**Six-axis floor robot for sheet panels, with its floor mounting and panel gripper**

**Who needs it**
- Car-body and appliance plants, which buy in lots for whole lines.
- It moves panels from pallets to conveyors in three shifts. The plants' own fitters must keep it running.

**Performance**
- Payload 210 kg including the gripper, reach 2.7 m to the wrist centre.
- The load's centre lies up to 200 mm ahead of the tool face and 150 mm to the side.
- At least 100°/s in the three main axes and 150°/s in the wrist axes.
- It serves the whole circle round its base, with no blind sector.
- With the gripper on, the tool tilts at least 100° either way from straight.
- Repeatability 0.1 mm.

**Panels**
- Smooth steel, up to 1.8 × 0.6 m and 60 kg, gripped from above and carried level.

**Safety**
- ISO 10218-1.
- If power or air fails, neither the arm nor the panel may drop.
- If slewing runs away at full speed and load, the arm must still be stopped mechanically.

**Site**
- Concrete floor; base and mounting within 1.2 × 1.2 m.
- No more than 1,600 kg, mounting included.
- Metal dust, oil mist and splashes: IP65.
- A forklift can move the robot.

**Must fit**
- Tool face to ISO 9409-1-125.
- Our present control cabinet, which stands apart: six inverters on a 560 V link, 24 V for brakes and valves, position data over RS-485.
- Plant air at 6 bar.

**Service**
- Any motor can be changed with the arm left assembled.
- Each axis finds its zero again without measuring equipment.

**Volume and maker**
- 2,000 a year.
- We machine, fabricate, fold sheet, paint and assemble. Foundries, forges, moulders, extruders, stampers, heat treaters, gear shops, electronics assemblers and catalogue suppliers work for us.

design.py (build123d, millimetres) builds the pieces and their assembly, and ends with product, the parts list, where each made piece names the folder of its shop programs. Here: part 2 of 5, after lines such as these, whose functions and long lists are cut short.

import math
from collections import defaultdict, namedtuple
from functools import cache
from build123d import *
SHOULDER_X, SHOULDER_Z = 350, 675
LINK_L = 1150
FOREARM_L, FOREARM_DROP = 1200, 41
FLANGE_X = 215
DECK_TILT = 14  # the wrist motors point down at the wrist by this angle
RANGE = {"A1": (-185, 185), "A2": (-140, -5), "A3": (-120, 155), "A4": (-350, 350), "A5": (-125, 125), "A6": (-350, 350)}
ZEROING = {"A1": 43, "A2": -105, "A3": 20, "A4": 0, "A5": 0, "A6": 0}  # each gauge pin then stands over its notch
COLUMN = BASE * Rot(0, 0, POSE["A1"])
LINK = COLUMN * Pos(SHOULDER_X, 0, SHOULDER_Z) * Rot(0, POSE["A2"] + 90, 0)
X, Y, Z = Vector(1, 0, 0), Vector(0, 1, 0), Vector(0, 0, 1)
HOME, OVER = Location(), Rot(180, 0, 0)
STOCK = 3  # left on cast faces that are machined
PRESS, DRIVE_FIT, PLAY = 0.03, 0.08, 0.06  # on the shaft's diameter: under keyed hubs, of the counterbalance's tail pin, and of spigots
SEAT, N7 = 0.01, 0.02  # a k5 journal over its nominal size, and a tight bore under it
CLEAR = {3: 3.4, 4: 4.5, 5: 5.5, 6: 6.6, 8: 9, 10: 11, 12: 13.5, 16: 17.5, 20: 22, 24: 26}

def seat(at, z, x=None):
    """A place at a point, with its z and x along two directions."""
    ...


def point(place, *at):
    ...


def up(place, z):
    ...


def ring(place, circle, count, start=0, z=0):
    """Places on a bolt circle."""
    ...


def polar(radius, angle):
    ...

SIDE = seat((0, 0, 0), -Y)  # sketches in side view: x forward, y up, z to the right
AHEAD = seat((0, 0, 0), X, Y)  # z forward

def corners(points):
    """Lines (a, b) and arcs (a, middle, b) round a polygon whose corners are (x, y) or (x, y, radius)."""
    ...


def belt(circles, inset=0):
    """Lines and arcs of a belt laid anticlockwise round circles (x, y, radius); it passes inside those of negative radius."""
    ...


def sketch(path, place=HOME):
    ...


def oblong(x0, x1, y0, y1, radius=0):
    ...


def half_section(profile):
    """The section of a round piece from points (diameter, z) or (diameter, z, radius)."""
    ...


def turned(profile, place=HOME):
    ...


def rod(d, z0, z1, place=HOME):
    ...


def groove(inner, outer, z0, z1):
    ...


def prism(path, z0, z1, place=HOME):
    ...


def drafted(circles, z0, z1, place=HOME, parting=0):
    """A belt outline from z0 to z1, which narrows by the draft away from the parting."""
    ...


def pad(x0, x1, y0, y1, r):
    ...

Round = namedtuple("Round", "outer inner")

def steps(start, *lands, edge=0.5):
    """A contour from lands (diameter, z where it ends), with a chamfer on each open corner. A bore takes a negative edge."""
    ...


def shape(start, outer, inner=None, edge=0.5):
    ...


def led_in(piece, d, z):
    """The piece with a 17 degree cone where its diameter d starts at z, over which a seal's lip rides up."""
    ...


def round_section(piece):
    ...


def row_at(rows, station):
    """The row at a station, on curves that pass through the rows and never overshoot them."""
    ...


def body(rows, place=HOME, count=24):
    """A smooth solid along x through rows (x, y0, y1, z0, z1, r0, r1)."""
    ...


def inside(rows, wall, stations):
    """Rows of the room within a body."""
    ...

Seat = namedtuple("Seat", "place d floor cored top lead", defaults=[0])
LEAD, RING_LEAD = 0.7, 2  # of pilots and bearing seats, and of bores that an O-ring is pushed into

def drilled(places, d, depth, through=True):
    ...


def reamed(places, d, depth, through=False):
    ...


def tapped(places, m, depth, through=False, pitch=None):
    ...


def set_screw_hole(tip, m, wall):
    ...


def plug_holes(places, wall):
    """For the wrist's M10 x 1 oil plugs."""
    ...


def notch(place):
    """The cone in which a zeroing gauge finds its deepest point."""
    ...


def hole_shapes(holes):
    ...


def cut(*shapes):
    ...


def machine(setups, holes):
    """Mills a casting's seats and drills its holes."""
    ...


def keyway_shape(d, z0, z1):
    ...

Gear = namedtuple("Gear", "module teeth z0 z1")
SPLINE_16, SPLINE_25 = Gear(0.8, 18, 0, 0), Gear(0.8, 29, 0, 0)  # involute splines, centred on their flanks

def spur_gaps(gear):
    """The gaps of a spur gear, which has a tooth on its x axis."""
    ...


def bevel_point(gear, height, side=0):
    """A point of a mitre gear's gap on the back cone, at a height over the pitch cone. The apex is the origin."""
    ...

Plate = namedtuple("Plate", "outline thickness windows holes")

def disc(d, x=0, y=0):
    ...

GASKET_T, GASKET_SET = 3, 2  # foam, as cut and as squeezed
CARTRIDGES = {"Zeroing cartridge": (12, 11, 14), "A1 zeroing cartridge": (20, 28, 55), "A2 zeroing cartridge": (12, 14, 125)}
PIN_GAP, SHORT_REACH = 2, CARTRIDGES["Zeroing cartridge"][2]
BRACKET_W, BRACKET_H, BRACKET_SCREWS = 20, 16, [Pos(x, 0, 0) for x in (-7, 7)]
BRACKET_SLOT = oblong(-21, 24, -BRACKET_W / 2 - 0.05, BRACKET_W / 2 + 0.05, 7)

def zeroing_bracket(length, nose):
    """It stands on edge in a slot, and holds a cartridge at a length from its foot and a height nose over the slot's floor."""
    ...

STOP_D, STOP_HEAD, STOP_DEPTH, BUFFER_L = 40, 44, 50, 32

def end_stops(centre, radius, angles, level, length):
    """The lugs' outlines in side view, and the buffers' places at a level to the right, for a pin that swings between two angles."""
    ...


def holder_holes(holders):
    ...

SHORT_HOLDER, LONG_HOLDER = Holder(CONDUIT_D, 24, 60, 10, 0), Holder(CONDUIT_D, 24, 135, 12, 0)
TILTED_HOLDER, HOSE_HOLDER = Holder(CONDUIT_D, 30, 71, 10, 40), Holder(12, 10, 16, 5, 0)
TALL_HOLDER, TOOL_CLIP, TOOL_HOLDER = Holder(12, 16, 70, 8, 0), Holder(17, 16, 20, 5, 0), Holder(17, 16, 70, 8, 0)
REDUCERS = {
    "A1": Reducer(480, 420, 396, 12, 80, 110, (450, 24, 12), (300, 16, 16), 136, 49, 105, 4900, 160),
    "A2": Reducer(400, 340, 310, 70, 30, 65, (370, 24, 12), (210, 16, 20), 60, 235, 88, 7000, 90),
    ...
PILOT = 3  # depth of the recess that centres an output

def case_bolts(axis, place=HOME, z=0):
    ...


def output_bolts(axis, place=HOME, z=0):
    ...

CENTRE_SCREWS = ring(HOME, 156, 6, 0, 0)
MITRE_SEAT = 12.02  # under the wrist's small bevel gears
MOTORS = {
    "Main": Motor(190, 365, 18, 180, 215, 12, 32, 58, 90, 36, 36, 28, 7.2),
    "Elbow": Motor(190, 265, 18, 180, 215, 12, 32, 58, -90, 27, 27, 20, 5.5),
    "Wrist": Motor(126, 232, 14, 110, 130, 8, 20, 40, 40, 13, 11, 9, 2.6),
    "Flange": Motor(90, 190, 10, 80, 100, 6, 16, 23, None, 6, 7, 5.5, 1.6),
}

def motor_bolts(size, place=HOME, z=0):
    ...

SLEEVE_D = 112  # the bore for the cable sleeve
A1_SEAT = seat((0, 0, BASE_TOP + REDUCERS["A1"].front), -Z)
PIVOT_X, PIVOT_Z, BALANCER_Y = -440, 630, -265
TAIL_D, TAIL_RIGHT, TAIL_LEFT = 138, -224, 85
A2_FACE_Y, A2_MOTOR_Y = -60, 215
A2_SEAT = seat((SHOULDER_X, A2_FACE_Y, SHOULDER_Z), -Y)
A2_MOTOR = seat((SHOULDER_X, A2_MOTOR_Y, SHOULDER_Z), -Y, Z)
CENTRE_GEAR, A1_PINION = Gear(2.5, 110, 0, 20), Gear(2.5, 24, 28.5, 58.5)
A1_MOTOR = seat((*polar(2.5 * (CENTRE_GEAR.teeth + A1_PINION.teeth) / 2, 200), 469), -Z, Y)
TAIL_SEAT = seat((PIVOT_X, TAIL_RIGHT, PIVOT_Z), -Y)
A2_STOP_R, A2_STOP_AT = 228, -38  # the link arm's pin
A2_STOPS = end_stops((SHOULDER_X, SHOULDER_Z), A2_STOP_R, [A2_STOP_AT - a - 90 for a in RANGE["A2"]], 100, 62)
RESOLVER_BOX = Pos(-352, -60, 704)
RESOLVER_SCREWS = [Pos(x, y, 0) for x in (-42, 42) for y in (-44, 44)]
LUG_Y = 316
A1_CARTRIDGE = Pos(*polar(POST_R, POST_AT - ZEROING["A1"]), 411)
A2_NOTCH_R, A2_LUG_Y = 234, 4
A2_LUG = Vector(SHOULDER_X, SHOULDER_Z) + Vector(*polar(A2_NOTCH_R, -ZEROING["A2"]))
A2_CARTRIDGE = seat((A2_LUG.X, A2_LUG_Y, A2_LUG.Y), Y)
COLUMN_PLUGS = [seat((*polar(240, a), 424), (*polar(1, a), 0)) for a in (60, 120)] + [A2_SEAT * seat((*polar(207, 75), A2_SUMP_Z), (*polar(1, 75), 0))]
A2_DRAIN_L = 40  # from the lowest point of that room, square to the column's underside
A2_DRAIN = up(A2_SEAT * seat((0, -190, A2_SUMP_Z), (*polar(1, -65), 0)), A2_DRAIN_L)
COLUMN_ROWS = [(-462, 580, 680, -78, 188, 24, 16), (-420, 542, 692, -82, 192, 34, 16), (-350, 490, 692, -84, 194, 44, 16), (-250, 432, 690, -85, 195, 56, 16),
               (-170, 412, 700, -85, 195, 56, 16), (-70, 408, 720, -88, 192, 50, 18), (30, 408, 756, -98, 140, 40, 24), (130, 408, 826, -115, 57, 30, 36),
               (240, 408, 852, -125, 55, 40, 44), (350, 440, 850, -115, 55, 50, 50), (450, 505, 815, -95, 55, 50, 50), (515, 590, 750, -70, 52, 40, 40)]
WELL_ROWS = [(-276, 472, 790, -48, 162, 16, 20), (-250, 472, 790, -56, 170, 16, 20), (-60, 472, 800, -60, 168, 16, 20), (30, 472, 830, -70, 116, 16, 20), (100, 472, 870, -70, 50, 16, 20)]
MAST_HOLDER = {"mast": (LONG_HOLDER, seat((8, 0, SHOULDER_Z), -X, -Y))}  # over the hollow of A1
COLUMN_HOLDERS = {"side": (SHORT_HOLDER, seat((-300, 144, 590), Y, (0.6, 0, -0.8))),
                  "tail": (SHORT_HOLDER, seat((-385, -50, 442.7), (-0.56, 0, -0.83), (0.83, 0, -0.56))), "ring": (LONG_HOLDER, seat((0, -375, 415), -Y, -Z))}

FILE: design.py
@cache
def column_skin():
    with BuildPart() as part:
        add(body(COLUMN_ROWS, SIDE))
        revolve(half_section([(0, 377), (480, 377), (480, 438, 30), (410, 480, 80), (200, 505), (0, 510)]), Axis.Z)  # ring over the A1 reducer
        add(turned([(0, STOCK), (413, STOCK), (416, -60), (413, -125, 60), (290, -235, 40), (270, -275 - STOCK), (0, -275 - STOCK)], A2_SEAT))  # drum
        add(turned([(0, STOCK), (TAIL_D - 8, STOCK), (TAIL_D + 2, TAIL_RIGHT), (TAIL_D - 2, TAIL_RIGHT - TAIL_LEFT - 3, 18), (0, TAIL_RIGHT - TAIL_LEFT - 3)], TAIL_SEAT))
        add(drafted(pad(-425, -280, 660, RESOLVER_BOX.position.Z + 7, 12), -45, 160, SIDE))  # pad for the resolver box
        add(drafted([(150, 880, 42), (215, 800, 55)], -18, 50, SIDE))  # lifting eye
        middle = point(A2_STOPS[1].buffer, 0, 0, -36)
        within = (middle * 2 + A2_SEAT.position) / 3
        add(drafted([(middle.X, middle.Z, 22), (within.X, within.Z + 20, 50)], -10, -A2_FACE_Y - 2, SIDE))  # horn under the front stop
        for stop in A2_STOPS:
            add(drafted(stop.lug, -12, 118, SIDE))
        add(drafted([(A2_LUG.X, A2_LUG.Y, 20), (A2_LUG.X + 16, A2_LUG.Y - 60, 36)], -A2_LUG_Y, 58, SIDE))  # lug for the A2 cartridge
        add(drafted(pad(-70, -10, 374, 418, 12), -LUG_Y, -150, SIDE))  # lug for the A1 cartridge
    return part.solid()


@cache
def column_rooms():
    """Gear room, drum, motor well with its side opening, and the hollows in the tail and under the drum."""
    return [turned([(0, 330), (474, 350), (478, 377), (414, 377), (414, 447, 8), (122, 447), (122, 480), (0, 480)]),
            turned([(0, 70), (328, 70), (334, -60), (334, -74), (380, -84, 8), (378, -120, 40), (256, -228, 20), (172, -240), (168, -340), (0, -340)], A2_SEAT),
            body(WELL_ROWS, SIDE, 12), drafted(pad(-95, 70, 530, 850, 40), -150, 10, SIDE), rod(80, -12, 35, A1_MOTOR),
            drafted([(-372, 565, 26), (-270, 500, 26), (-270, 646, 26), (-425, 634, 37)], -62, 168, SIDE),
            turned([(0, 40), (42, 40), (42, -88), (98, -92, 12), (98, -290, 12), (0, -290)], TAIL_SEAT),
            drafted([(80, 495, 27), (200, 440, -26), (268, 448, 18), (300, 450, 16), (SHOULDER_X, SHOULDER_Z, -207), (162, 803, 12), (80, 740, 27)], -80, 38, SIDE),
            drafted([(150, 884, 17), (151, 883, 17)], -40, 75, SIDE)]


COLUMN_UNDER = [Seat(A1_SEAT, 484, 0, 410, STOCK), Seat(A1_SEAT, REDUCERS["A1"].body_d, -15, 412, 0, RING_LEAD), Seat(A1_SEAT, 130, -82, 120, -67, LEAD)]
COLUMN_ABOVE = [Seat(A1_MOTOR * OVER, MOTORS["Main"].spigot, -5, 76, 0, LEAD)]
COLUMN_GATE = Seat(Pos(150, -10, 917), 90, 0, 0, 5)  # the flat where the gate is milled off
MOTOR_PAD = oblong(-98, 98, -98, 98, 24)  # the flat under the A1 motor
COLUMN_RIGHT = [Seat(A2_SEAT, 418, 0, 326, STOCK), Seat(A2_SEAT, REDUCERS["A2"].body_d, -77, 329, 0, RING_LEAD),
                Seat(TAIL_SEAT, TAIL_D, 0, 40, STOCK), Seat(TAIL_SEAT, 50, -72, 40, 0, LEAD)]
COLUMN_LEFT = [Seat(A2_MOTOR * OVER, 280, 0, 166, STOCK), Seat(A2_MOTOR * OVER, MOTORS["Main"].spigot, -5, 168, 0, LEAD)]
COLUMN_HOLES = (tapped(case_bolts("A1", A1_SEAT), 12, 22) + tapped(case_bolts("A2", A2_SEAT), 12, 22) + tapped(motor_bolts("Main", A1_MOTOR * OVER), 12, 24)
                + tapped(motor_bolts("Main", A2_MOTOR * OVER), 12, 18) + tapped([RESOLVER_BOX * p for p in RESOLVER_SCREWS], 6, 12)
                + tapped([up(p, 1) for p in COLUMN_PLUGS], 16, 36, True, 1.5) + tapped([s.buffer for s in A2_STOPS], 10, 14) + holder_holes(MAST_HOLDER | COLUMN_HOLDERS)
                + tapped([A1_CARTRIDGE], 20, 31, True, 1.5) + drilled([A2_CARTRIDGE], 10.5, 63) + tapped([A2_CARTRIDGE], 12, 16, True, 1.5)
                + tapped([up(A2_DRAIN, 1)], 16, A2_DRAIN_L + 6, True, 1.5))
# Holes that hold the casting on the machine
COLUMN_CLAMPS = drilled([A1_SEAT * Pos(*polar(226, a), STOCK) for a in (60, 75, 105, 225, 285, 315)], 9, 88)
CLAMP_SINKS = drilled([h.place for h in COLUMN_CLAMPS], 16, 15, False)
SIDE_CLAMPS = drilled([SIDE * Pos(-72, z, 196) for z in (590, 660)], 9, 32) + drilled([SIDE * Pos(186, 866, 52)], 9, 72)
RESOLVER_PAD = oblong(-80, 80, -112, 118, 12)


def make_column():
    with BuildPart() as part:
        add(column_skin())
        for room in column_rooms():
            cut(room)
        cut(prism(MOTOR_PAD, 0, 16, A1_MOTOR * OVER), prism(RESOLVER_PAD, 0, 9, RESOLVER_BOX))
        machine([COLUMN_UNDER, [COLUMN_GATE], COLUMN_ABOVE, COLUMN_RIGHT, COLUMN_LEFT], COLUMN_HOLES + COLUMN_CLAMPS + SIDE_CLAMPS)
        cut(*hole_shapes(CLAMP_SINKS))
    return part.part


# ---------------------------------------------------------------- link arm
LINK_WALL = 13
UPRIGHT = seat((0, 0, 0), X, Z)  # rows run up the link; their y is the distance to the right, their z forward
LINK_FOOT = seat((0, A2_FACE_Y - REDUCERS["A2"].front, 0), Y)
FOOT_DISC = 35
A3_SEAT = seat((0, -143, LINK_L), Y)
RECESS_D, RECESS_Y = 244, -219
RECESS_MOUTH = belt([(0, LINK_L - 78, 70), (0, LINK_L, RECESS_D / 2 - 4)])  # it flares toward the conduit's slot
HEAD_BOSS_Y, HEAD_BOSS_Z = RECESS_Y - 13, LINK_L - 98  # under the conduit holder; 11 mm of iron stay between its hole and the oil of A3
EYE_X, EYE_Z = -215, 15
FORK, FORK_GAP, CHEEK_BOSS_D = seat((EYE_X, BALANCER_Y, EYE_Z), -Y), 44, 44  # a boss on each cheek is faced in one set-up with the pin's bore
NOSE_SEAT = seat((EYE_X, -330, EYE_Z), -Y)
KEEPER_SEAT = NOSE_SEAT * Pos(28, 0, 4)  # for the screw and washer over the eye pin's head
A3_STOP_R = 190
STOP_PINS = [seat((polar(A2_STOP_R, A2_STOP_AT)[0], LINK_FOOT.position.Y, polar(A2_STOP_R, A2_STOP_AT)[1]), Y), seat((0, A3_SEAT.position.Y, LINK_L - A3_STOP_R), Y)]
# height, inner side, outer side, back, front, inner and outer corner
LINK_ROWS = [(-150, 136, 262, -70, 160, 10, 24), (-90, 136, 298, -190, 178, 30, 30), (-25, 136, 332, -250, 196, 70, 36), (15, 136, 348, -265, 202, 90, 38),
             (60, 136, 360, -246, 203, 100, 38), (120, 136, 372, -208, 199, 120, 38), (190, 142, 381, -185, 190, 130, 38), (260, 180, 387, -168, 180, 80, 38),
             (330, 206, 390, -154, 169, 44, 38), (420, 215, 391, -141, 156, 34, 38), (620, 219, 388, -124, 135, 32, 38), (800, 217, 374, -124, 130, 32, 38),
             (900, 207, 354, -132, 137, 34, 38), (955, 190, 339, -141, 144, 40, 38), (1005, 136, 324, -151, 152, 62, 36), (1060, 135, 308, -159, 160, 14, 34),
             (1150, 135, 284, -164, 164, 4, 32), (1213, 135, 270, -152, 152, 4, 30), (1266, 136, 260, -116, 116, 4, 26), (1295, 137, 252, -77, 77, 4, 20),
             (1309, 138, 241, -40, 40, 4, 10), (1314, 138, 230, -10, 10, 4, 4)]
LINK_PLUGS = [seat((x, RECESS_Y, LINK_L + z), -Y) for x, z in ((0, 95), (-80, -55))]
LINK_BOSSES = [seat((x, -396, z), -Y) for x in (-70, 70) for z in (430, 565)]  # for a user's fittings
A3_NOTCH_R = 184
A3_CARTRIDGE = seat((0, A3_SEAT.position.Y - 12, LINK_L + A3_NOTCH_R), -Y)
A2_NOTCH = seat((0, A2_LUG_Y - CARTRIDGES["A2 zeroing cartridge"][2] - PIN_GAP, A2_NOTCH_R), Y)


def on_link_back(y, z):
    return HOSE_HOLDER, seat((row_at(LINK_ROWS, z)[3] - HOSE_HOLDER.reach, y, z), -X, -Y)


LINK_HOLDERS = {"foot": (LONG_HOLDER, seat((0, LINK_FOOT.position.Y - FOOT_DISC - STOCK - LONG_HOLDER.reach, 45), -Y)),
                "head": (TILTED_HOLDER, seat((0, HEAD_BOSS_Y - TILTED_HOLDER.reach, HEAD_BOSS_Z), -Y)),
                **{f"back{k}": (HOSE_HOLDER, on_link_back(y, z)[1] * Rot(0, 0, lean)) for k, (y, z, lean) in enumerate(((-300, 395, -25), (-338, 620, 0), (-292, 880, 18)))}}
SCOOP = [(-290, -220), (150, -220), (165, -10, 100), (118, 100, 110), (0, 140, 125), (-112, 88, 110), (-172, -38, 40), (-290, -38)]
EYE_SLOT = [(-300, -80), (-140, -80), (-162, 45, 30), (-190, 150, 10), (-300, 150)]
SCOOP_WALL = [(-190, -38), (183, -20), (128, 111, 120), (0, 154, 138), (-122, 98, 120)]
SLOT_WALL = [(-300, -80), (-127, -80), (-149, 48, 40), (-180, 163, 22), (-300, 163)]


@cache
def link_skin():
    with BuildPart() as part:
        add(body(LINK_ROWS, UPRIGHT, 46))
        add(turned([(0, STOCK + PILOT), (350, STOCK + PILOT), (356, -60), (0, -60)], LINK_FOOT))
        add(prism(belt([(*polar(A2_STOP_R, A2_STOP_AT), 36), (10, -62, 115)]), -LINK_FOOT.position.Y - STOCK, -LINK_FOOT.position.Y + STOP_DEPTH + 7, SIDE))  # ear for the stop pin
        add(turned([(0, STOCK), (66, STOCK), (82, -66), (0, -66)], STOP_PINS[1]))
        add(turned([(0, 0), (22, 0, 2), (40, -54), (0, -54)], A2_NOTCH))
        add(prism(belt([(0, LINK_L + A3_NOTCH_R, 14), (0, LINK_L + 140, 36)]), -A3_SEAT.position.Y - STOCK, -A3_CARTRIDGE.position.Y, SIDE))  # lug for the A3 cartridge
    return part.solid()


@cache
def link_bosses():
    return [turned([(0, 0), (24, 0, 2), (34, -12), (0, -12)], p) for p in LINK_BOSSES]


@cache
def link_rooms():
    """The hollow with a window at each end, the head's recess, the scoop over the foot's screws, and the slot for the rod eye."""
    hollow = body(inside(LINK_ROWS, LINK_WALL, (45, 120, 165, 215, 260, 330, 420, 620, 800, 900, 960)), UPRIGHT, 22)
    for wall in (prism(corners(SCOOP_WALL), 100, 420, SIDE), rod(380, 100, FOOT_DISC - LINK_FOOT.position.Y, SIDE), prism(corners(SLOT_WALL), -BALANCER_Y - 37, -BALANCER_Y + 37, SIDE)):
        hollow = hollow.cut(wall)
    under_head = prism(belt([(-100, 950, 18), (100, 950, 18), (124, 1035, 10), (0, LINK_L, -152), (-124, 1035, 10)]), 212, 296, SIDE)
    recess = turned([(0, 0), (RECESS_D - 8, 0, 10), (RECESS_D + 6, 150), (0, 190)], seat((0, RECESS_Y, LINK_L), -Y))
    recess = recess.cut(drafted([(0, HEAD_BOSS_Z, 16), (0, HEAD_BOSS_Z - 24, 20)], -RECESS_Y - 1, -HEAD_BOSS_Y, SIDE, -RECESS_Y - 1))
    as_cast = FORK_GAP / 2 - STOCK
    slot = prism(corners(EYE_SLOT), -BALANCER_Y - 24, -BALANCER_Y + 24, SIDE).cut(
        *(turned([(0, as_cast), (CHEEK_BOSS_D - 1, as_cast), (CHEEK_BOSS_D + 1, as_cast + 2 * STOCK), (0, as_cast + 2 * STOCK)], p) for p in (FORK, FORK * OVER)))
    return [hollow + under_head, prism(oblong(-60, 60, -345, -250, 40), 90, 190), prism(oblong(-46, 46, -312, HEAD_BOSS_Y, 24), 940, 1060), recess,
            prism(oblong(-42, 42, LINK_L - 152, LINK_L - 60, 22), 260, 365, SIDE), prism(RECESS_MOUTH, 300, 362, SIDE),
            prism(corners(SCOOP), FOOT_DISC + STOCK - LINK_FOOT.position.Y, 420, SIDE), slot]


A2_OUTPUT = seat((0, A2_FACE_Y, 0), -Y)
FOOT_SCREWS = output_bolts("A2", A2_OUTPUT, FOOT_DISC)
LINK_INNER = [Seat(LINK_FOOT, 356, PILOT, 0, PILOT + STOCK), Seat(LINK_FOOT, REDUCERS["A2"].out_d, 0, 0, PILOT, LEAD), Seat(STOP_PINS[0], 78, 0, 0, STOCK),
              Seat(A3_SEAT, 446, 0, 272, 9), Seat(A3_SEAT, REDUCERS["A3"].body_d, -52, 274, 0, RING_LEAD), *(Seat(p, STOP_D, -STOP_DEPTH, 0, 0, LEAD) for p in STOP_PINS)]
LINK_OUTER = [*(Seat(p, 33, 0, 0, STOCK) for p in FOOT_SCREWS), Seat(KEEPER_SEAT, 28, 0, 0, 24),
              Seat(NOSE_SEAT, 45, 0, 0, 28), Seat(NOSE_SEAT, 35, -48, 0, 0, LEAD), Seat(NOSE_SEAT, 35, -116, 0, -64)]
FORK_FACES = Seat(FORK, CHEEK_BOSS_D + 4, -FORK_GAP / 2, 35, FORK_GAP / 2)
LINK_HOLES = (drilled([up(p, -FOOT_DISC) * OVER for p in FOOT_SCREWS], CLEAR[20], FOOT_DISC) + tapped(case_bolts("A3", A3_SEAT), 10, 22)
              + tapped(LINK_PLUGS, 16, 23, True, 1.5) + tapped(LINK_BOSSES, 8, 10) + holder_holes(LINK_HOLDERS)
              + tapped([KEEPER_SEAT], 8, 20) + tapped([A3_CARTRIDGE], 12, 12, True, 1.5) + notch(A2_NOTCH))
LINK_GATE = oblong(-48, 48, 174, 200, 12)  # the flat where the gate is milled off
A3_ROOM = [(0, 80), (276, 40), (276, -54), (0, -54)]


def make_link_arm():
    with BuildPart() as part:
        add(link_skin())
        add(link_bosses())
        for room in (*link_rooms(), turned(A3_ROOM, A3_SEAT)):
            cut(room)
        cut(prism(LINK_GATE, -62, 7, LINK_FOOT), rod(FORK_FACES.d, FORK_FACES.floor, FORK_FACES.top, FORK))
        machine([LINK_INNER, LINK_OUTER], LINK_HOLES)
    return part.part


# ---------------------------------------------------------------- forearm
ARM_WALL = 9
DECK = Rot(0, DECK_TILT, 0)
HOUSING_X, A4_SEAT_X, JOINT_X = -433, -312, -500  # from the wrist's centre
WRIST_WHEEL, WRIST_PINION = Gear(2, 56, 0, 14), Gear(2, 19, 0, 16)
PINION_AT = 25  # degrees above the level of the wrist's axis
PINION_Y, PINION_Z = polar(WRIST_WHEEL.teeth + WRIST_PINION.teeth, PINION_AT)
DECK_X, DECK_T = -215, 22
JOINT_IN_DECK = point(DECK.inverse(), FOREARM_L + JOINT_X, 0, PINION_Z - FOREARM_DROP)
WRIST_MOTORS = {axis: DECK * seat((DECK_X, side * PINION_Y, JOINT_IN_DECK.Z), X, -Z) for axis, side in (("A4", -1), ("A5", 1))}
A3_OUTPUT = seat((0, A3_SEAT.position.Y, 0), Y)
ELBOW_FACE = seat((0, A3_SEAT.position.Y + REDUCERS["A3"].front, 0), -Y)
A3_MOTOR = DECK * seat((0, -10, 0), -Y, -Z)
ELBOW_FLOOR = 30
NOSE = seat((FOREARM_L + HOUSING_X, 0, -FOREARM_DROP), X, Y)
VALVE_PAD_XS, VALVE_PAD_Z = (-180, -120), 250
VALVE_SCREWS = [DECK * Pos(x, y, VALVE_PAD_Z) for x in VALVE_PAD_XS for y in (-45, 60)]
A3_STOPS = end_stops((0, 0), A3_STOP_R, [a - 180 for a in RANGE["A3"]], 120, 34)
RIDGE_ENDS = -3, 38
STOP_RIDGE = [(*polar(A3_STOP_R + 6, RIDGE_ENDS[0]), 16), (0, 0, A3_STOP_R + 16), (*polar(A3_STOP_R + 6, RIDGE_ENDS[1]), 16), (0, 0, 17 - A3_STOP_R)]  # between their lugs
RIDGE_Y = A3_CARTRIDGE.position.Y + SHORT_REACH + PIN_GAP
A3_NOTCH = SIDE * Pos(*polar(A3_NOTCH_R, ZEROING["A3"]), -RIDGE_Y)
# A hand hole for the plugs of the A6 motor and the ends of the drive shafts
HAND_HOLE, HAND_HOLE_D = seat((500, 124, -20), Y), 112
HATCH_SCREWS = ring(HOME, 130, 6, 30)
HATCH = Plate(disc(146), 3, [], drilled([up(p, 3) for p in HATCH_SCREWS], CLEAR[5], 3))
HATCH_GASKET = Plate(disc(146), GASKET_T, [disc(HAND_HOLE_D + 2)], drilled([up(p, GASKET_T) for p in HATCH_SCREWS], CLEAR[5], GASKET_T))
ARM_INLET, ARM_OUTLET = seat((350, -112, 15), -Y), seat((350, 120, 15), Y)
FITTING_SCREWS = ring(HOME, 72, 4, 45)
# The drum's rim rises into the arm's underside in a cast fillet (angle, rise), and the core leaves the corner behind it solid
DRUM_RIM, RIM_FILLET = -130, [(-74, -0.5), (-69, 2), (-64, 8), (-59, 18), (-54, 31)]
ARM_HEEL, HEEL_Y = [(40, -60), (126, -60), (92, -122, 22), (160, -170), (40, -170)], -8
# x, underside, top, left side, right side, lower and upper corner
ARM_ROWS = [(-215, 132, 274, -104, 100, 20, 24), (-130, 100, 268, -106, 100, 24, 28), (-50, 30, 252, -108, 100, 30, 32), (30, -90, 234, -110, 100, 50, 36),
            (130, -166, 210, -112, 100, 64, 40), (230, -170, 182, -114, 101, 74, 48), (350, -162, 152, -116, 109, 90, 60), (500, -160, 116, -119, 118, 110, 78),
            (650, -161, 87, -120, 120, 118, 106), (720, -161, 80, -120, 120, 118, 118), (770, -161, 79, -120, 120, 118, 118)]
ARM_HOLDERS = {"top": (TOOL_CLIP, seat((300, 0, row_at(ARM_ROWS, 300)[2]), (0.24, 0, 1), -Y) * Pos(0, 0, TOOL_CLIP.reach)),
               "nose": (TOOL_HOLDER, seat((725, 0, 80 + TOOL_HOLDER.reach), Z, -Y) * Rot(0, 0, 35))}  # it throws the loop to the left of the wrist


def behind_deck(x):
    return prism(oblong(x - 200, x, -100, 400), -200, 200, DECK * SIDE)


@cache
def forearm_skin():
    z = JOINT_IN_DECK.Z
    with BuildPart() as part:
        add(body(ARM_ROWS, SIDE, 28))
        cut(behind_deck(DECK_X + 8))
        add(drafted(pad(DECK_X - 7, DECK_X + DECK_T + 4, z - 70, z + 72, 8), -134, 134, DECK * SIDE))  # flange for the two motors
        add(turned([(0, 6), (290, 6), (293, -20), (326, -20, 4), (330, -88), (327, DRUM_RIM, 10), (0, DRUM_RIM)], ELBOW_FACE))  # drum
        loft([half_section([(250, DRUM_RIM + 20), (326, DRUM_RIM + 20), (323, DRUM_RIM - rise, 10), (250, DRUM_RIM - rise)]).moved(ELBOW_FACE * Rot(0, 0, a)) for a, rise in RIM_FILLET])
        for outline in (STOP_RIDGE, *(s.lug for s in A3_STOPS)):
            add(drafted(outline, 92, -RIDGE_Y, SIDE))
        add(turned([(0, STOCK), (148, STOCK), (156, -26), (0, -26)], HAND_HOLE))
        for x in VALVE_PAD_XS:
            add(drafted(pad(x - 16, x + 16, 205, VALVE_PAD_Z + 6, 6), -78, 62, DECK * SIDE))
        for p in (ARM_INLET, ARM_OUTLET):
            add(turned([(0, STOCK), (84, STOCK), (100, -12), (0, -12)], p))
    return part.solid()


@cache
def forearm_rooms():
    """The hollow with the ways of the shafts and the harness, and the bay of the A3 motor."""
    hollow = body(inside(ARM_ROWS, ARM_WALL, (-205, -130, -50, 30, 130, 230, 350, 500, 650, 712)), SIDE, 22).cut(behind_deck(DECK_X + DECK_T))
    hollow = hollow.cut(turned([(0, 30), (330, 30), (330, -7), (282, -7), (282, -230), (0, -230)], ELBOW_FACE))
    hollow = hollow.cut(prism(oblong(-200, -100, 212, 300, 6), -120, 120, DECK * SIDE))
    hollow = hollow.cut(prism(corners(ARM_HEEL), -120, -HEEL_Y, SIDE))
    jacket = turned([(240, -16, 4), (270, -16, 4), (270, -31), (306, -31, 6), (306, -69, 6), (250, -69, 4), (250, -46), (240, -40)], ELBOW_FACE)
    return [max(hollow.solids(), key=lambda s: s.volume) + jacket, rod(37, 40, 400, WRIST_MOTORS["A4"]), turned([(0, -85), (192, -85), (200, -55), (200, -23), (190, -18), (190, 60), (0, 90)], NOSE),
            *(rod(52, -30, 40, p) for p in (ARM_INLET, ARM_OUTLET)), turned([(0, -40), (HAND_HOLE_D, -40), (HAND_HOLE_D, STOCK), (HAND_HOLE_D - 3, 40), (0, 40)], HAND_HOLE),
            turned([(0, -45), (172, -45), (174, STOCK), (258, STOCK, 3), (266, 170), (0, 170)], A3_MOTOR * OVER)]

ARM_RIGHT = [Seat(ELBOW_FACE, 296, PILOT, 0, 13), Seat(ELBOW_FACE, REDUCERS["A3"].out_d, 0, 0, PILOT, LEAD), Seat(ELBOW_FACE, 72, -ELBOW_FLOOR - 4, 0, 0),
             Seat(ARM_INLET, 96, 0, 50, STOCK), Seat(ARM_INLET, 58, -24, 50, 0)]
ARM_LEFT = [Seat(A3_MOTOR * OVER, 245, 0, 170, STOCK), Seat(A3_MOTOR * OVER, MOTORS["Elbow"].spigot, -45, 170, 0, LEAD), Seat(A3_MOTOR * OVER, MOTORS["Elbow"].spigot - 0.5, -48, 70, -45),
            Seat(ARM_OUTLET, 96, 0, 50, STOCK), Seat(ARM_OUTLET, 58, -24, 50, 0), Seat(HAND_HOLE, 156, 0, HAND_HOLE_D - 4, STOCK)]
DECK_FACE = DECK * seat((DECK_X, 0, JOINT_IN_DECK.Z), -X, Z)
DECK_PAD = oblong(-76, 78, -140, 140, 12)
ARM_REAR = [s for p in WRIST_MOTORS.values() for s in (Seat(p * OVER, MOTORS["Wrist"].spigot, -5, 0, 0, LEAD), Seat(p * OVER, 38, -DECK_T - 2, 0, -5))]
ARM_FRONT = [Seat(NOSE, 276, 0, 186, STOCK), Seat(NOSE, REDUCERS["A4"].body_d, -24, 188, 0, RING_LEAD)]
VALVE_PAD, VALVE_PAD_L = oblong(VALVE_PAD_Z - JOINT_IN_DECK.Z, VALVE_PAD_Z - JOINT_IN_DECK.Z + 28, -96, 96, 12), 114
ELBOW_SCREWS = output_bolts("A3", A3_OUTPUT, ELBOW_FLOOR)
# A steel ring spreads the screws' 12 x 118 kN over the T6 casting, at 130 MPa
CLAMP_RING = Plate(disc(178), 8, [disc(120)], drilled(output_bolts("A3", z=8 - REDUCERS["A3"].front), CLEAR[16], 8))
ARM_HOLES = (drilled([up(p, -ELBOW_FLOOR) * OVER for p in ELBOW_SCREWS], CLEAR[16], ELBOW_FLOOR) + tapped(motor_bolts("Elbow", A3_MOTOR * OVER), 12, 24)
             + tapped([b for p in WRIST_MOTORS.values() for b in motor_bolts("Wrist", p * OVER)], 8, 24) + tapped(case_bolts("A4", NOSE), 10, 24)
             + tapped(VALVE_SCREWS, 8, 16) + tapped([ARM_INLET * p for p in FITTING_SCREWS], 4, 15, True) + holder_holes(ARM_HOLDERS)
             + tapped([HAND_HOLE * p for p in HATCH_SCREWS], 5, 24, True) + tapped([s.buffer for s in A3_STOPS], 10, 14) + notch(A3_NOTCH))


def make_forearm():
    with BuildPart() as part:
        add(forearm_skin())
        for room in forearm_rooms():
            cut(room)
        cut(prism(DECK_PAD, 0, 9, DECK_FACE), prism(VALVE_PAD, -VALVE_PAD_L, 0, DECK_FACE))
        machine([ARM_RIGHT, ARM_LEFT, ARM_REAR, ARM_FRONT], ARM_HOLES)
    return part.part


# ---------------------------------------------------------------- wrist castings, about the wrist's centre
A4_SEAT = up(AHEAD, A4_SEAT_X)
HOUSING_L, HOUSING_FLOOR, HOUSING_SPIGOT = A4_SEAT_X - HOUSING_X, -76, 12
PINION_SEATS = {axis: Pos(side * PINION_Y, PINION_Z, HOUSING_FLOOR) for axis, side in (("A4", -1), ("A5", 1))}
PINION_SPAN = 44  # two bearings and their spacer
A6_MOTOR = Pos(0, 0, -HOUSING_L - HOUSING_SPIGOT)  # inside the forearm's nose; it comes out with the wrist
HOUSING_PLUGS = [seat((0, s * 118, -52), Y * s) for s in (1, -1)]
HOUSING = shape(-HOUSING_L - HOUSING_SPIGOT, [(195.75, -HOUSING_L), (236, 0)],
                [(MOTORS["Flange"].spigot, 4 - HOUSING_L - HOUSING_SPIGOT), (41, HOUSING_FLOOR - 8), (47 - N7, HOUSING_FLOOR), (196, 0)], 0.7)
HOUSING_SEATS = [Seat(p, d, floor, 0, top) for p in PINION_SEATS.values() for d, floor, top in ((42 - N7, -PINION_SPAN, 0), (36, -58, -PINION_SPAN))]
A4_BRACKET_SEAT, A4_CARTRIDGE = seat((115, 0, -14), X, Z), Pos(93, 0, -3.5)
A4_BRACKET = zeroing_bracket(A4_CARTRIDGE.position.X, A4_CARTRIDGE.position.Z)
HOUSING_HOLES = (drilled(case_bolts("A4"), CLEAR[10], HOUSING_L) + tapped(motor_bolts("Flange", A6_MOTOR * OVER), 6, 12) + tapped(HOUSING_PLUGS, 16, 22, True, 1.5)
                 + tapped([A4_BRACKET_SEAT * p for p in BRACKET_SCREWS], 5, 10))


def make_wrist_housing():
    with BuildPart() as part:
        revolve(round_section(HOUSING), Axis.Z)
        cut(prism(BRACKET_SLOT, 0, 5, A4_BRACKET_SEAT))
        machine([HOUSING_SEATS], HOUSING_HOLES)
    return part.part


NECK_HALF, NECK_FRONT = 52, 54
NECK_REAR = seat((A4_SEAT_X + REDUCERS["A4"].front, 0, 0), -X, Y)
NECK_FLANGE = 19
NECK_LEFT, NECK_RIGHT, NECK_CAP = seat((0, NECK_HALF, 0), Y), seat((0, -NECK_HALF, 0), -Y), up(AHEAD, NECK_FRONT)
A5_SEAT = seat((0, NECK_HALF + REDUCERS["A5"].front, 0), -Y)
TUBE_BEARING_X, TUBE_SEAL_X = -84, -93
TUBE_SEAL, CORE_SEAL, CARRIER_D, CARRIER_T = (28, 40, 7), (16, 22, 3), 88, 10  # bore, outside and width of the seals on the nested shafts
NECK_ROWS = [(-230, -61, 61, -61, 61, 58, 58), (-170, -54, 54, -49, 49, 40, 40), (-110, -50, 50, -47, 47, 26, 26), (-20, -50, 50, -49, 49, 14, 14), (NECK_FRONT, -49, 49, -45, 45, 30, 30)]
NECK_PLUGS = [seat((12, 0, s * 48), Z * s) for s in (1, -1)]
A4_NOTCH = A4_SEAT * A4_BRACKET_SEAT * up(A4_CARTRIDGE, -SHORT_REACH - PIN_GAP)
A5_NOTCH = seat((-138, 55, 0), Y)
# The swing body's hub meets a pad on the neck half a degree beyond each end of the range of A5
A5_PADS, NECK_FLAT = [seat((-160, 0, s * 42), Z * s) for s in (1, -1)], oblong(-14, 56, -56, 56, 12)
PAD_SCREWS, PAD_FLOOR = [Pos(0, y, 0) for y in (-24, 24)], 3


@cache
def neck_skin():
    with BuildPart() as part:
        add(body(NECK_ROWS, HOME, 12))
        add(turned([(0, PILOT + STOCK), (196, PILOT + STOCK), (186, -NECK_FLANGE - 2), (0, -NECK_FLANGE - 22)], NECK_REAR))
        add(turned([(0, PILOT + STOCK), (183, PILOT + STOCK), (184, -20, 4), (120, -22), (90, -40), (0, -40)], NECK_LEFT))
        add(turned([(0, STOCK + 2), (76, STOCK), (80, -10), (0, -10)], NECK_RIGHT))
        add(turned([(0, 0), (16, 0), (26, -8), (0, -8)], A5_NOTCH))
    return part.solid()


@cache
def neck_rooms():
    return [turned([(0, -260), (84, -260), (84, -215), (70, -170), (68, -97, 10), (34, -97), (34, -70), (81, -70, 6), (81, 41), (75, 42), (75, NECK_FRONT), (88, NECK_FRONT), (88, 105), (0, 114)], AHEAD), turned([(0, -30), (82, -30), (81, 20), (0, 20)], NECK_LEFT)]


NECK_SCREWS = output_bolts("A4", A4_SEAT, NECK_FLANGE)
NECK_SETUPS = [[Seat(NECK_REAR, 200, PILOT, 82, PILOT + STOCK), Seat(NECK_REAR, REDUCERS["A4"].out_d, 0, 82, PILOT, LEAD), Seat(NECK_REAR, CARRIER_D, -CARRIER_T - 0.1, 82, 0, LEAD)],
               [Seat(NECK_CAP, 80, -14, 74, 0, LEAD), Seat(AHEAD, 47 - N7, TUBE_BEARING_X, 32, -70), Seat(AHEAD, TUBE_SEAL[1], TUBE_SEAL_X, 32, TUBE_BEARING_X, LEAD)],
               [Seat(NECK_LEFT, 188, PILOT, 78, PILOT + STOCK), Seat(NECK_LEFT, REDUCERS["A5"].out_d, 0, 78, PILOT, LEAD)],
               [Seat(NECK_RIGHT, 84, 0, 0, STOCK + 2), Seat(NECK_RIGHT, 50, -22, 0, 0, RING_LEAD / 2)]]
NECK_COLLAR = 129  # the flange is faced for the screws' heads down to this diameter
CARTRIDGE_GROOVE = 42  # a set screw stands in this groove of each bearing cartridge
NECK_TIP = Pos(0, -CARTRIDGE_GROOVE, 24)
NECK_SPOT = Seat(NECK_TIP, 10, 18, 0, 25)  # a spot face on the rounded corner, where the set screw's drill starts
NECK_HOLES = (drilled([up(p, -NECK_FLANGE) * OVER for p in NECK_SCREWS], CLEAR[10], NECK_FLANGE) + tapped([p * OVER for p in output_bolts("A5", A5_SEAT)], 10, 23, True)
              + set_screw_hole(NECK_TIP, 5, NECK_SPOT.floor) + plug_holes(NECK_PLUGS, 9) + tapped([a * p for a in A5_PADS for p in PAD_SCREWS], 5, 8) + notch(A4_NOTCH) + notch(A5_NOTCH))


def make_wrist_neck():
    with BuildPart() as part:
        add(neck_skin())
        for room in neck_rooms():
            cut(room)
        cut(turned([(NECK_COLLAR, 0), (210, 0), (210, -10), (NECK_COLLAR, -10)], up(NECK_REAR, -NECK_FLANGE)))
        cut(*(prism(NECK_FLAT, 0, 9, p) for p in A5_PADS))
        machine([*NECK_SETUPS, [NECK_SPOT]], NECK_HOLES)
    return part.part


def make_buffer_pad():
    with BuildPart() as part:
        extrude(sketch(corners([(-10, 0), (10, 0), (10, 8, 1), (0, 12, 8), (-10, 12, 1)]), SIDE), 32, both=True)
        cut(*(turned([(0, -1), (CLEAR[5], -1), (CLEAR[5], PAD_FLOOR), (10, PAD_FLOOR), (10, 13), (0, 13)], p) for p in PAD_SCREWS))
    return part.part


TRANSFER = Gear(2, 26, 0, 14)
IDLER_X = TRANSFER.module * TRANSFER.teeth
CHEEK_IN, GEAR_FLOOR, CHEEK_OUT, RING_IN = 56, 78, 102, 59  # distances from the middle
A6_SEAT = up(AHEAD, 152)
SWING_RING = seat((0, A5_SEAT.position.Y - REDUCERS["A5"].flange, 0), Y)
COVER_OUTLINE = [(-42, 0, 56), (0, -8, 72), (108, -22, 38), (108, 22, 38), (0, 8, 72)]
COVER_SCREWS = [Pos(x, s * y, 0) for x, y in ((-68, 34), (-2, 66), (70, 55), (132, 36)) for s in (1, -1)]
GEAR_POCKET = [(0, 0, 40), (2 * IDLER_X, 0, 31)]
A5_CARTRIDGE = up(A5_NOTCH, SHORT_REACH + PIN_GAP)
A6_BRACKET_SEAT, A6_CARTRIDGE = seat((138, 103, 0), Y), Pos(63, 0, 8)
A6_BRACKET = zeroing_bracket(A6_CARTRIDGE.position.X, A6_CARTRIDGE.position.Z)
# Oil plugs of the transfer gears and of A6
CHEEK_PLUGS = [seat((35, -90, s * 74.5), (0.2, 0, s)) for s in (1, -1)]
HUB_PLUGS = [seat((122, 0, s * 86.5), (-1, 0, s)) for s in (1, -1)]


@cache
def swing_skin():
    with BuildPart() as part:
        add(drafted([(0, 0, 120), (112, -60, 36), (112, 60, 36)], -SWING_RING.position.Y - STOCK, -RING_IN, SIDE))  # ring for the A5 reducer
        add(drafted([(x, y, r + 4) for x, y, r in COVER_OUTLINE], CHEEK_IN, CHEEK_OUT + STOCK, SIDE))  # gear case
        add(turned([(0, STOCK), (204, STOCK), (204, -14, 10), (150, -42, 10), (0, -46)], A6_SEAT))  # hub
        add(turned([(0, -30), (64, -30, 14), (66, 0), (64, CHEEK_IN + 6), (0, CHEEK_IN + 6)], SIDE * Pos(2 * IDLER_X, 0, 0)))  # round the last bevel pair
        add(drafted([(A5_NOTCH.position.X, 0, 14), (-100, 0, 26)], -A5_CARTRIDGE.position.Y, -RING_IN, SIDE))  # lug for the A5 cartridge
        add(drafted(pad(121, A6_SEAT.position.X + 2, -20, 20, 6), -A6_BRACKET_SEAT.position.Y - STOCK, -80, SIDE))  # pad for the A6 bracket
    return part.solid()


@cache
def swing_rooms():
    return [turned([(0, 70), (162, 50), (162, -14), (156, -18), (62, -18), (49, -36), (49, -48), (0, -48)], A6_SEAT),
            turned([(0, -25), (54, -25, 10), (54, 34), (0, 34)], SIDE * Pos(2 * IDLER_X, 0, 0)), rod(190, -34, 30, SWING_RING)]


SWING_LEFT = [Seat(SWING_RING, 244, 0, 186, STOCK), Seat(SWING_RING, REDUCERS["A5"].body_d, -30, 188, 0, LEAD)]
SWING_RIGHT = [Seat(SIDE, 72 - N7, GEAR_FLOOR - 12, 0, GEAR_FLOOR, LEAD), Seat(SIDE, 65, CHEEK_IN - 3, 0, GEAR_FLOOR - 12, LEAD),
               Seat(SIDE * Pos(2 * IDLER_X, 0, 0), 50, 33, 0, GEAR_FLOOR, RING_LEAD / 2)]
SWING_FRONT = [Seat(A6_SEAT, 210, 0, 158, STOCK), Seat(A6_SEAT, REDUCERS["A6"].body_d, -21, 154, 0, RING_LEAD), Seat(A6_SEAT, 160, -21, 54, -18),
               Seat(A6_SEAT, 70, -28, 48, -21)]  # the last opens the floor past the end of the bevel pair's room
SWING_GATE = oblong(-36, 36, 99.5, 128, 12)  # the flat where the gate is milled off
SWING_TIP = up(seat((2 * IDLER_X, -CARTRIDGE_GROOVE, 0), (-1, 0, 1)), 24)
SWING_HOLES = (set_screw_hole(SWING_TIP, 5, 9) + drilled([up(p, 2.5) for p in CHEEK_PLUGS], 9, 43.5) + plug_holes([up(p, 1.5) for p in CHEEK_PLUGS], 11.5) + plug_holes(HUB_PLUGS, 17)
               + tapped([A5_CARTRIDGE], 12, 12, True, 1.5) + tapped([A6_BRACKET_SEAT * p for p in BRACKET_SCREWS], 5, 10)
               + tapped([p * OVER for p in case_bolts("A5", A5_SEAT, REDUCERS["A5"].flange)], 10, 27, True) + tapped(case_bolts("A6", A6_SEAT), 8, 10)
               + tapped([up(SIDE, CHEEK_OUT) * p for p in COVER_SCREWS], 6, 12) + reamed([SIDE * Pos(IDLER_X, 0, GEAR_FLOOR)], 12, 14))


def make_swing_body():
    with BuildPart() as part:
        add(swing_skin())
        for room in swing_rooms():
            cut(room)
        cut(prism(belt(COVER_OUTLINE, -6), CHEEK_OUT, CHEEK_OUT + 5, SIDE), prism(belt(GEAR_POCKET), GEAR_FLOOR, CHEEK_OUT + 1, SIDE))
        machine([SWING_LEFT, SWING_RIGHT, SWING_FRONT], SWING_HOLES)
        cut(prism(SWING_GATE, -24, 6, A6_SEAT), prism(BRACKET_SLOT, 0, 5, A6_BRACKET_SEAT))
    return part.part


# ---------------------------------------------------------------- wrist gearing
# After hardening, a gear shop grinds the flanks of all spur gears to quality 6 and laps the bevel gears in pairs
SMALL_MITRE, LARGE_MITRE = Gear(3, 14, 14, 21), Gear(4, 18, 26, 36)
MITRE_BACK, LARGE_BACK = 37, 72
SHIM = 0.5  # behind each bevel gear, picked to set the pair's mesh


def mitre_blank(gear, hub, bores):
    tip, root = bevel_point(gear, gear.module), bevel_point(gear, -1.7 * gear.module)
    cone = [(round(2 * tip.X * gear.z0 / tip.Z, 2), gear.z0), (round(2 * tip.X, 2), round(tip.Z, 2)), (round(2 * root.X, 2), round(root.Z, 2))]
    return Round(cone + [(hub[0][0], cone[-1][1])] + steps(cone[-1][1], *hub)[2:], steps(gear.z0, *bores, edge=-0.5))


SMALL_BEVEL = mitre_blank(SMALL_MITRE, [(26, MITRE_BACK - SHIM)], [(12, MITRE_BACK - SHIM)])
LARGE_BEVEL = mitre_blank(LARGE_MITRE, [(42, LARGE_BACK - 3), (31, LARGE_BACK - SHIM)], [(32 - N7, MITRE_BACK + 9), (25 - N7, LARGE_BACK - SHIM)])
WHEEL_Z = {"A4": -50, "A5": -70}  # from the A4 seat
A4_WHEEL = shape(0, [(116, 14)], [(40, 14)])
A5_WHEEL = shape(-14, [(35 + SEAT, -7), (38, 0), (116, 14)], [(22, 14)])
TUBE_CLIP = -397.3
TUBE_SPLINE, TUBE_KEY = SPLINE_25._replace(z0=-400.5, z1=-380), (25, -60)  # 20 MPa on its flanks at the peak of 71 Nm
# Three lip seals on hardened, ground tracks keep the oil of the gear housing and that of the neck apart: one round the tube at each end
# of the neck's dry hollow, and one round the A6 shaft in the tube's mouth.
TUBE_END = -MITRE_BACK - 10
CORE_SEAL_X, CARRIER_SEAT = TUBE_END - CORE_SEAL[2] - 0.5, up(NECK_REAR, -CARRIER_T - 0.1)
CARRIER_SEAL_Z = CARRIER_T - TUBE_SEAL[2] - 0.5
SEAL_CARRIER = shape(0, [(CARRIER_D - PLAY, CARRIER_T)], [(32, CARRIER_SEAL_Z), (TUBE_SEAL[1], CARRIER_T)])
TUBE = led_in(shape(TUBE_SPLINE.z0, [(24.8, -397.5), (23.9, -396), (24.8, TUBE_SPLINE.z1), (21, -368), (28, TUBE_BEARING_X), (25 + SEAT, TUBE_END)],
                    [(17, CORE_SEAL_X), (CORE_SEAL[1], TUBE_END)]), 28, -368)
CORE_SPLINE, CORE_KEY = SPLINE_16._replace(z0=-421, z1=-402), (12, -27)
CORE_SHAFT = led_in(shape(CORE_SPLINE.z0, [(15.8, CORE_SPLINE.z1), (12.2, -390), (16, -MITRE_BACK - 9), (15 + SEAT, -MITRE_BACK), (MITRE_SEAT, -15)]), 16, -390)
CARTRIDGE_END, CARTRIDGE_D, CARTRIDGE_RING = GEAR_FLOOR + 4, 49.97, 49  # it slides in by hand, with an O-ring
CARTRIDGE_FLANGE = 55  # it passes the back of the A6 reducer's case, and bears on the inner ring of the swing body's support bearing
BEARING_CARTRIDGE = shape(MITRE_BACK - 2, [(CARTRIDGE_D, CARTRIDGE_GROOVE - 2.5), (48, CARTRIDGE_GROOVE + 2.5), (CARTRIDGE_D, CARTRIDGE_RING - 1.35), (46.8, CARTRIDGE_RING + 1.35),
                                           (CARTRIDGE_D, GEAR_FLOOR), (CARTRIDGE_FLANGE, CARTRIDGE_END)], [(28, MITRE_BACK), (32 - N7, 79), (33.7, 80.5), (32 - N7, CARTRIDGE_END)], 0.3)
CARTRIDGE_SPACER = shape(0, [(32 - PLAY, 24)], [(26, 24)])
TRANSFER_TEETH = TRANSFER._replace(z0=84, z1=98)
TRANSFER_SHAFT = shape(15, [(MITRE_SEAT, MITRE_BACK), (15 + SEAT, 79), (19, TRANSFER_TEETH.z0), (56, TRANSFER_TEETH.z1), (16, CHEEK_OUT - 1)])
TRANSFER_KEYS = [(12, 27)]
IDLER = shape(TRANSFER_TEETH.z0, [(56, TRANSFER_TEETH.z1)], [(28 - N7, 95), (24, TRANSFER_TEETH.z1)])
IDLER_PIN = shape(GEAR_FLOOR - 13, [(12 + PRESS, GEAR_FLOOR), (16, 87), (12 + SEAT, 95)])
PINION_TEETH = {axis: WRIST_PINION._replace(z0=z - 1 - HOUSING_FLOOR, z1=z + 15 - HOUSING_FLOOR) for axis, z in WHEEL_Z.items()}
PINIONS = {axis: shape(-76, [(20 + SEAT, 0), (26, g.z0), (42, g.z1)]) for axis, g in PINION_TEETH.items()}
PINION_KEYS = [(20, -63)]
PINION_SPACER = shape(0, [(42 - PLAY, PINION_SPAN - 24)], [(35, PINION_SPAN - 24)])
SHAFT_L = round(JOINT_IN_DECK.X - DECK_X, 2)  # from the motor's face to the joint's centre
# A drive shaft is a 32 x 3 tube with a keyed stub welded into one end, and into the other a socket that slides on the spline of a constant-velocity joint.
# Both are pressed into ground seats before welding. The shaft is then straightened to 0.2 of run-out, its journal is ground in line with the spline,
# and it is balanced to G6.3 (5 N at 4500 rpm). It would whirl at 6300 rpm if both ends could tilt; the motor's end can't, which gives about 8000.
COUPLING_END, BALL_HUB, STUB_COLLAR, TUBE_SEAT_D, TUBE_SEAT_L = 80, 62, 5, 26.4, 26
STUB_PLACE, SOCKET_PLACE = Pos(0, 0, COUPLING_END) * OVER, Pos(0, 0, SHAFT_L - BALL_HUB)
TUBE_FROM, TUBE_TO, SPIGOT_END = COUPLING_END + STUB_COLLAR, SHAFT_L - BALL_HUB - STUB_COLLAR, -STUB_COLLAR - TUBE_SEAT_L
DRIVE_TUBE = shape(TUBE_FROM, [(32, TUBE_TO)], [(TUBE_SEAT_D, TUBE_FROM + TUBE_SEAT_L + 1), (26, TUBE_TO - TUBE_SEAT_L - 1), (TUBE_SEAT_D, TUBE_TO)], 0.1)
DRIVE_STUB, STUB_KEYS = shape(SPIGOT_END, [(TUBE_SEAT_D + 0.04, -STUB_COLLAR), (32, 0), (20 + PRESS, 25)]), [(20, 13)]
DRIVE_SOCKET = Round(steps(SPIGOT_END, (TUBE_SEAT_D + 0.04, -STUB_COLLAR), (32, 28)), [(19, SPIGOT_END), (18, SPIGOT_END + 0.5), (18, -10), (13, -7.5), (13, 22), (25, 28)])
COUPLING, A6_COUPLING = shape(4, [(32, COUPLING_END)], [(20, COUPLING_END)]), shape(4, [(26, 44)], [(13, 44)])
# Where the tips of the hubs' set screws bear.
COUPLING_TIP, A6_COUPLING_TIP, CUP_TIP = seat((-10, 0, 24), -X), seat((-8, 0, 14), -X), seat((-10, 0, -67), -X)
COUPLING_HOLES, A6_COUPLING_HOLES, CUP_HOLES = set_screw_hole(COUPLING_TIP, 5, 6), tapped([up(A6_COUPLING_TIP, 5)], 4, 8, True), set_screw_hole(CUP_TIP, 5, 6)
JOINT_CENTRE, CAGE_D, JOINT_BALLS = JOINT_X - A4_SEAT_X - HOUSING_FLOOR, 28, ring(HOME, 26, 6)
JOINT_BOOT = shape(JOINT_CENTRE - 10, [(43, JOINT_CENTRE + 6)], [(21.4, JOINT_CENTRE - 8), (39.2, JOINT_CENTRE + 6)])  # it keeps the grease in


def make_shim(bore, outside):
    with BuildPart() as part:
        add(groove(bore + 0.1, outside, 0, SHIM))
        cut(keyway_shape(bore, -1, 1))
    return part.part


def make_joint_cup():
    """The outer half of a bought six-ball constant-velocity joint, in its pinion's frame."""
    with BuildPart() as part:
        revolve(round_section(shape(JOINT_CENTRE - 8, [(40, -80), (32, -PINION_SPAN - 2), (26, -PINION_SPAN)], [(CAGE_D + PLAY, JOINT_CENTRE + 14.1), (0, -77), (20, -PINION_SPAN)])), Axis.Z)
        cut(*(rod(8.5, JOINT_CENTRE - 9, JOINT_CENTRE + 10, p) for p in JOINT_BALLS), keyway_shape(20, -77, 0), *hole_shapes(CUP_HOLES))
    return part.part


def make_joint_ball():
    """Its cage, balls and splined stem."""
    with BuildPart() as part:
        revolve(round_section(shape(-BALL_HUB, [(16, -36), (14, -3)])), Axis.Z)
        cut(*spur_gaps(SPLINE_16._replace(z0=-BALL_HUB, z1=-38)))
        Sphere(CAGE_D / 2, rotation=(0, 0, 30))
        with Locations(*JOINT_BALLS):
            Sphere(4, rotation=(0, 0, 180))
    return part.part


# ---------------------------------------------------------------- wrist covers and tool flange
A5_COVER = Round([(234, 0), (236, 1), (236, 42), (226, 47)], steps(0, (196, 32), (158, 42), (0, 47), edge=-1))
A5_COVER_SEATS = [Seat(p, 17, 34, 0, 47) for p in case_bolts("A5")]
COVER_PLUGS = ring(HOME, 176, 2, 90, 47)
A5_COVER_HOLES = drilled(case_bolts("A5", z=34), CLEAR[10], 34) + plug_holes(COVER_PLUGS, 15)


def make_reducer_cover():
    with BuildPart() as part:
        revolve(round_section(A5_COVER), Axis.Z)
        machine([A5_COVER_SEATS], A5_COVER_HOLES)
    return part.part


COVER_T, COVER_EDGE = 8, 3
COVER_HOLES = drilled([up(p, COVER_T) for p in COVER_SCREWS], CLEAR[6], COVER_T)


def make_gear_cover():
    with BuildPart() as part:
        extrude(sketch(belt(COVER_OUTLINE)), COVER_T, dir=Z)
        fillet(part.edges().group_by(Axis.Z)[-1], COVER_EDGE)
        cut(*hole_shapes(COVER_HOLES))
    return part.part


# ISO 9409-1-125: eleven M10 and a 10 H7 pin hole on a 125 circle, an 80 H7 bore and a 160 h8 spigot, both 8 deep.
FLANGE_Z = FLANGE_X - A6_SEAT.position.X
FLANGE_CIRCLE, CENTRING_D, SPIGOT_D = ring(HOME, 125, 12), 80, 160
TOOL_FLANGE = shape(REDUCERS["A6"].front - PILOT, [(190, FLANGE_Z - 8), (SPIGOT_D - PLAY / 2, FLANGE_Z)],
                    [(REDUCERS["A6"].out_d, REDUCERS["A6"].front), (0, FLANGE_Z - 8), (CENTRING_D, FLANGE_Z)], 0.8)
A6_NOTCH = notch(A6_SEAT.inverse() * A6_BRACKET_SEAT * up(A6_CARTRIDGE, -SHORT_REACH - PIN_GAP))
FLANGE_SCREWS = output_bolts("A6", z=6)
FLANGE_SEATS = [Seat(p, 17, 0, 0, FLANGE_Z - p.position.Z) for p in FLANGE_SCREWS]
FLANGE_HOLES = (drilled(FLANGE_SCREWS, CLEAR[10], 6) + tapped([up(p, FLANGE_Z) for p in FLANGE_CIRCLE[1:]], 10, 17, True)
                + reamed([up(FLANGE_CIRCLE[0], FLANGE_Z)], 10, 17, True))


def make_tool_flange():
    with BuildPart() as part:
        revolve(round_section(TOOL_FLANGE), Axis.Z)
        machine([FLANGE_SEATS], FLANGE_HOLES + A6_NOTCH)
    return part.part


# ---------------------------------------------------------------- A1 gearing
CENTRE_WHEEL = shape(0, [(280, CENTRE_GEAR.z1)], [(130, CENTRE_GEAR.z1)])
CENTRE_HOLES = drilled([up(p, CENTRE_GEAR.z1) for p in CENTRE_SCREWS], CLEAR[8], CENTRE_GEAR.z1)
# A bolt and washer clamp the keyed pinion against the shoulder of the motor's shaft; it stands 0.5 proud of the shaft's end.
MOTOR_PINION = shape(0, [(37, 5), (50, A1_PINION.z0), (65, A1_PINION.z1)], [(32, A1_PINION.z1)])
PINION_BOLT_Z = A1_PINION.z1 + 5
PINION_WASHER = shape(A1_PINION.z1, [(48, PINION_BOLT_Z)], [(CLEAR[12], PINION_BOLT_Z)])
# The steel sleeve is the inner wall of the oil room. The lip seal runs on a hardened ring at its top. An acetal bush in each mouth
# leads the harness, and the upper one roofs the gap over the seal
SLEEVE_RING_Z, SLEEVE_ENDS, SLEEVE_BORE, WEAR_RING = 22, (-6, 241), 92, (100, 110, 30)
WEAR_RING_Z, WEAR_SEAT = SLEEVE_ENDS[1] - WEAR_RING[2], WEAR_RING[0] + PRESS
BUSH_SEAT = ((SLEEVE_BORE + 1.8, 0), (SLEEVE_BORE + 1, 0.4), (SLEEVE_BORE + 1, 14), (SLEEVE_BORE, 16))  # in each end
SLEEVE = Round(steps(SLEEVE_ENDS[0], (SLEEVE_D - 0.1, SLEEVE_RING_Z - 1.4), (SLEEVE_D - 3.2, SLEEVE_RING_Z + 1.4), (SLEEVE_D - 0.1, 36), (106, WEAR_RING_Z), (WEAR_SEAT, SLEEVE_ENDS[1]), edge=0.4),
               [*((d, SLEEVE_ENDS[0] + z) for d, z in BUSH_SEAT), *((d, SLEEVE_ENDS[1] - z) for d, z in BUSH_SEAT[::-1])])
SLEEVE_FLANGE = Plate(disc(170), 6, [disc(SLEEVE_D + 0.2)], drilled(ring(HOME, 150, 4, 45, 6), CLEAR[6], 6))
SLEEVE_BUSH = Round(steps(-12, (SLEEVE_BORE + 1.1, 0), (120, 6), edge=1), [(86, -12), (84, -11), (84, -4), (88, 2), (96, 6)])

# ---------------------------------------------------------------- counterbalance
# Bore 56, rod 32, stroke 252: 0.42 l of oil go into two 0.95 l accumulators. Their gas is charged to 105 bar, and oil is filled in to 135, which leaves
# 0.42 l in reserve. The pressure rises to 188 bar (215 in a fast move), and the rod pulls with 22 to 36 kN. Inside
# A bursting disc opens at 315 bar, under the accumulators' 330, and vents downward.
# With 210 kg at 240 off the flange, weight and payload ask up to 10.8 kNm of A2; in the worst pose 5.5 kNm are left to its drive, 80 % of the rating.
EYE_AT = point(COLUMN.inverse() * LINK, EYE_X, BALANCER_Y, EYE_Z)
PIVOT = Vector(PIVOT_X, BALANCER_Y, PIVOT_Z)
BALANCER, BALANCER_L = COLUMN * seat(PIVOT, EYE_AT - PIVOT, Z), (EYE_AT - PIVOT).length
BORE, ROD_D, EYE_FLAT, MANIFOLD_Z, BARREL_END, PORT_Z = 56, 32, 48, 319, 375, 349
TAIL_PIN = shape(-70, [(50 + DRIVE_FIT, 0), (58, 21), (50 + SEAT, 60.8)], edge=1)
TAIL_PIN_HOLES = tapped([Pos(0, 0, 60.8)], 12, 21)
TAIL_WASHER = shape(0, [(58, 6)], [(CLEAR[12], 6)])
# Its bore is relieved over the weld, and the piston's seal stays 21 mm away. Bore and bearing seat are finished after welding.
EYE_SEAT = Seat(HOME, 80 - N7, -20, 72, 39)
CYLINDER_EYE = shape(-EYE_SEAT.top, [(136, EYE_SEAT.top)], [(EYE_SEAT.cored, EYE_SEAT.floor), (EYE_SEAT.d, 20), (83.5, 22.65), (EYE_SEAT.d, EYE_SEAT.top)], 1)
BARREL_D, RELIEF_D, RELIEF_END, EYE_SPIGOT, WELD_BEVEL = 72, BORE + 1, 67, 4, 6.5
BREATHER_SEAT = seat((-BARREL_D / 2, 0, RELIEF_END - 3), -X)  # the dry side breathes and drains through a filter under the barrel
BREATHER = shape(-5, [(5, 0), (8, 5)], [(2.5, 5)])
BREATHER_HOLES = tapped([BREATHER_SEAT], 5, 8, True)
BARREL_RINGS, BARREL_SHOULDER, GLAND_Z, GLAND_RING = (PORT_Z - 12, PORT_Z + 12), MANIFOLD_Z + 10, 353, 370
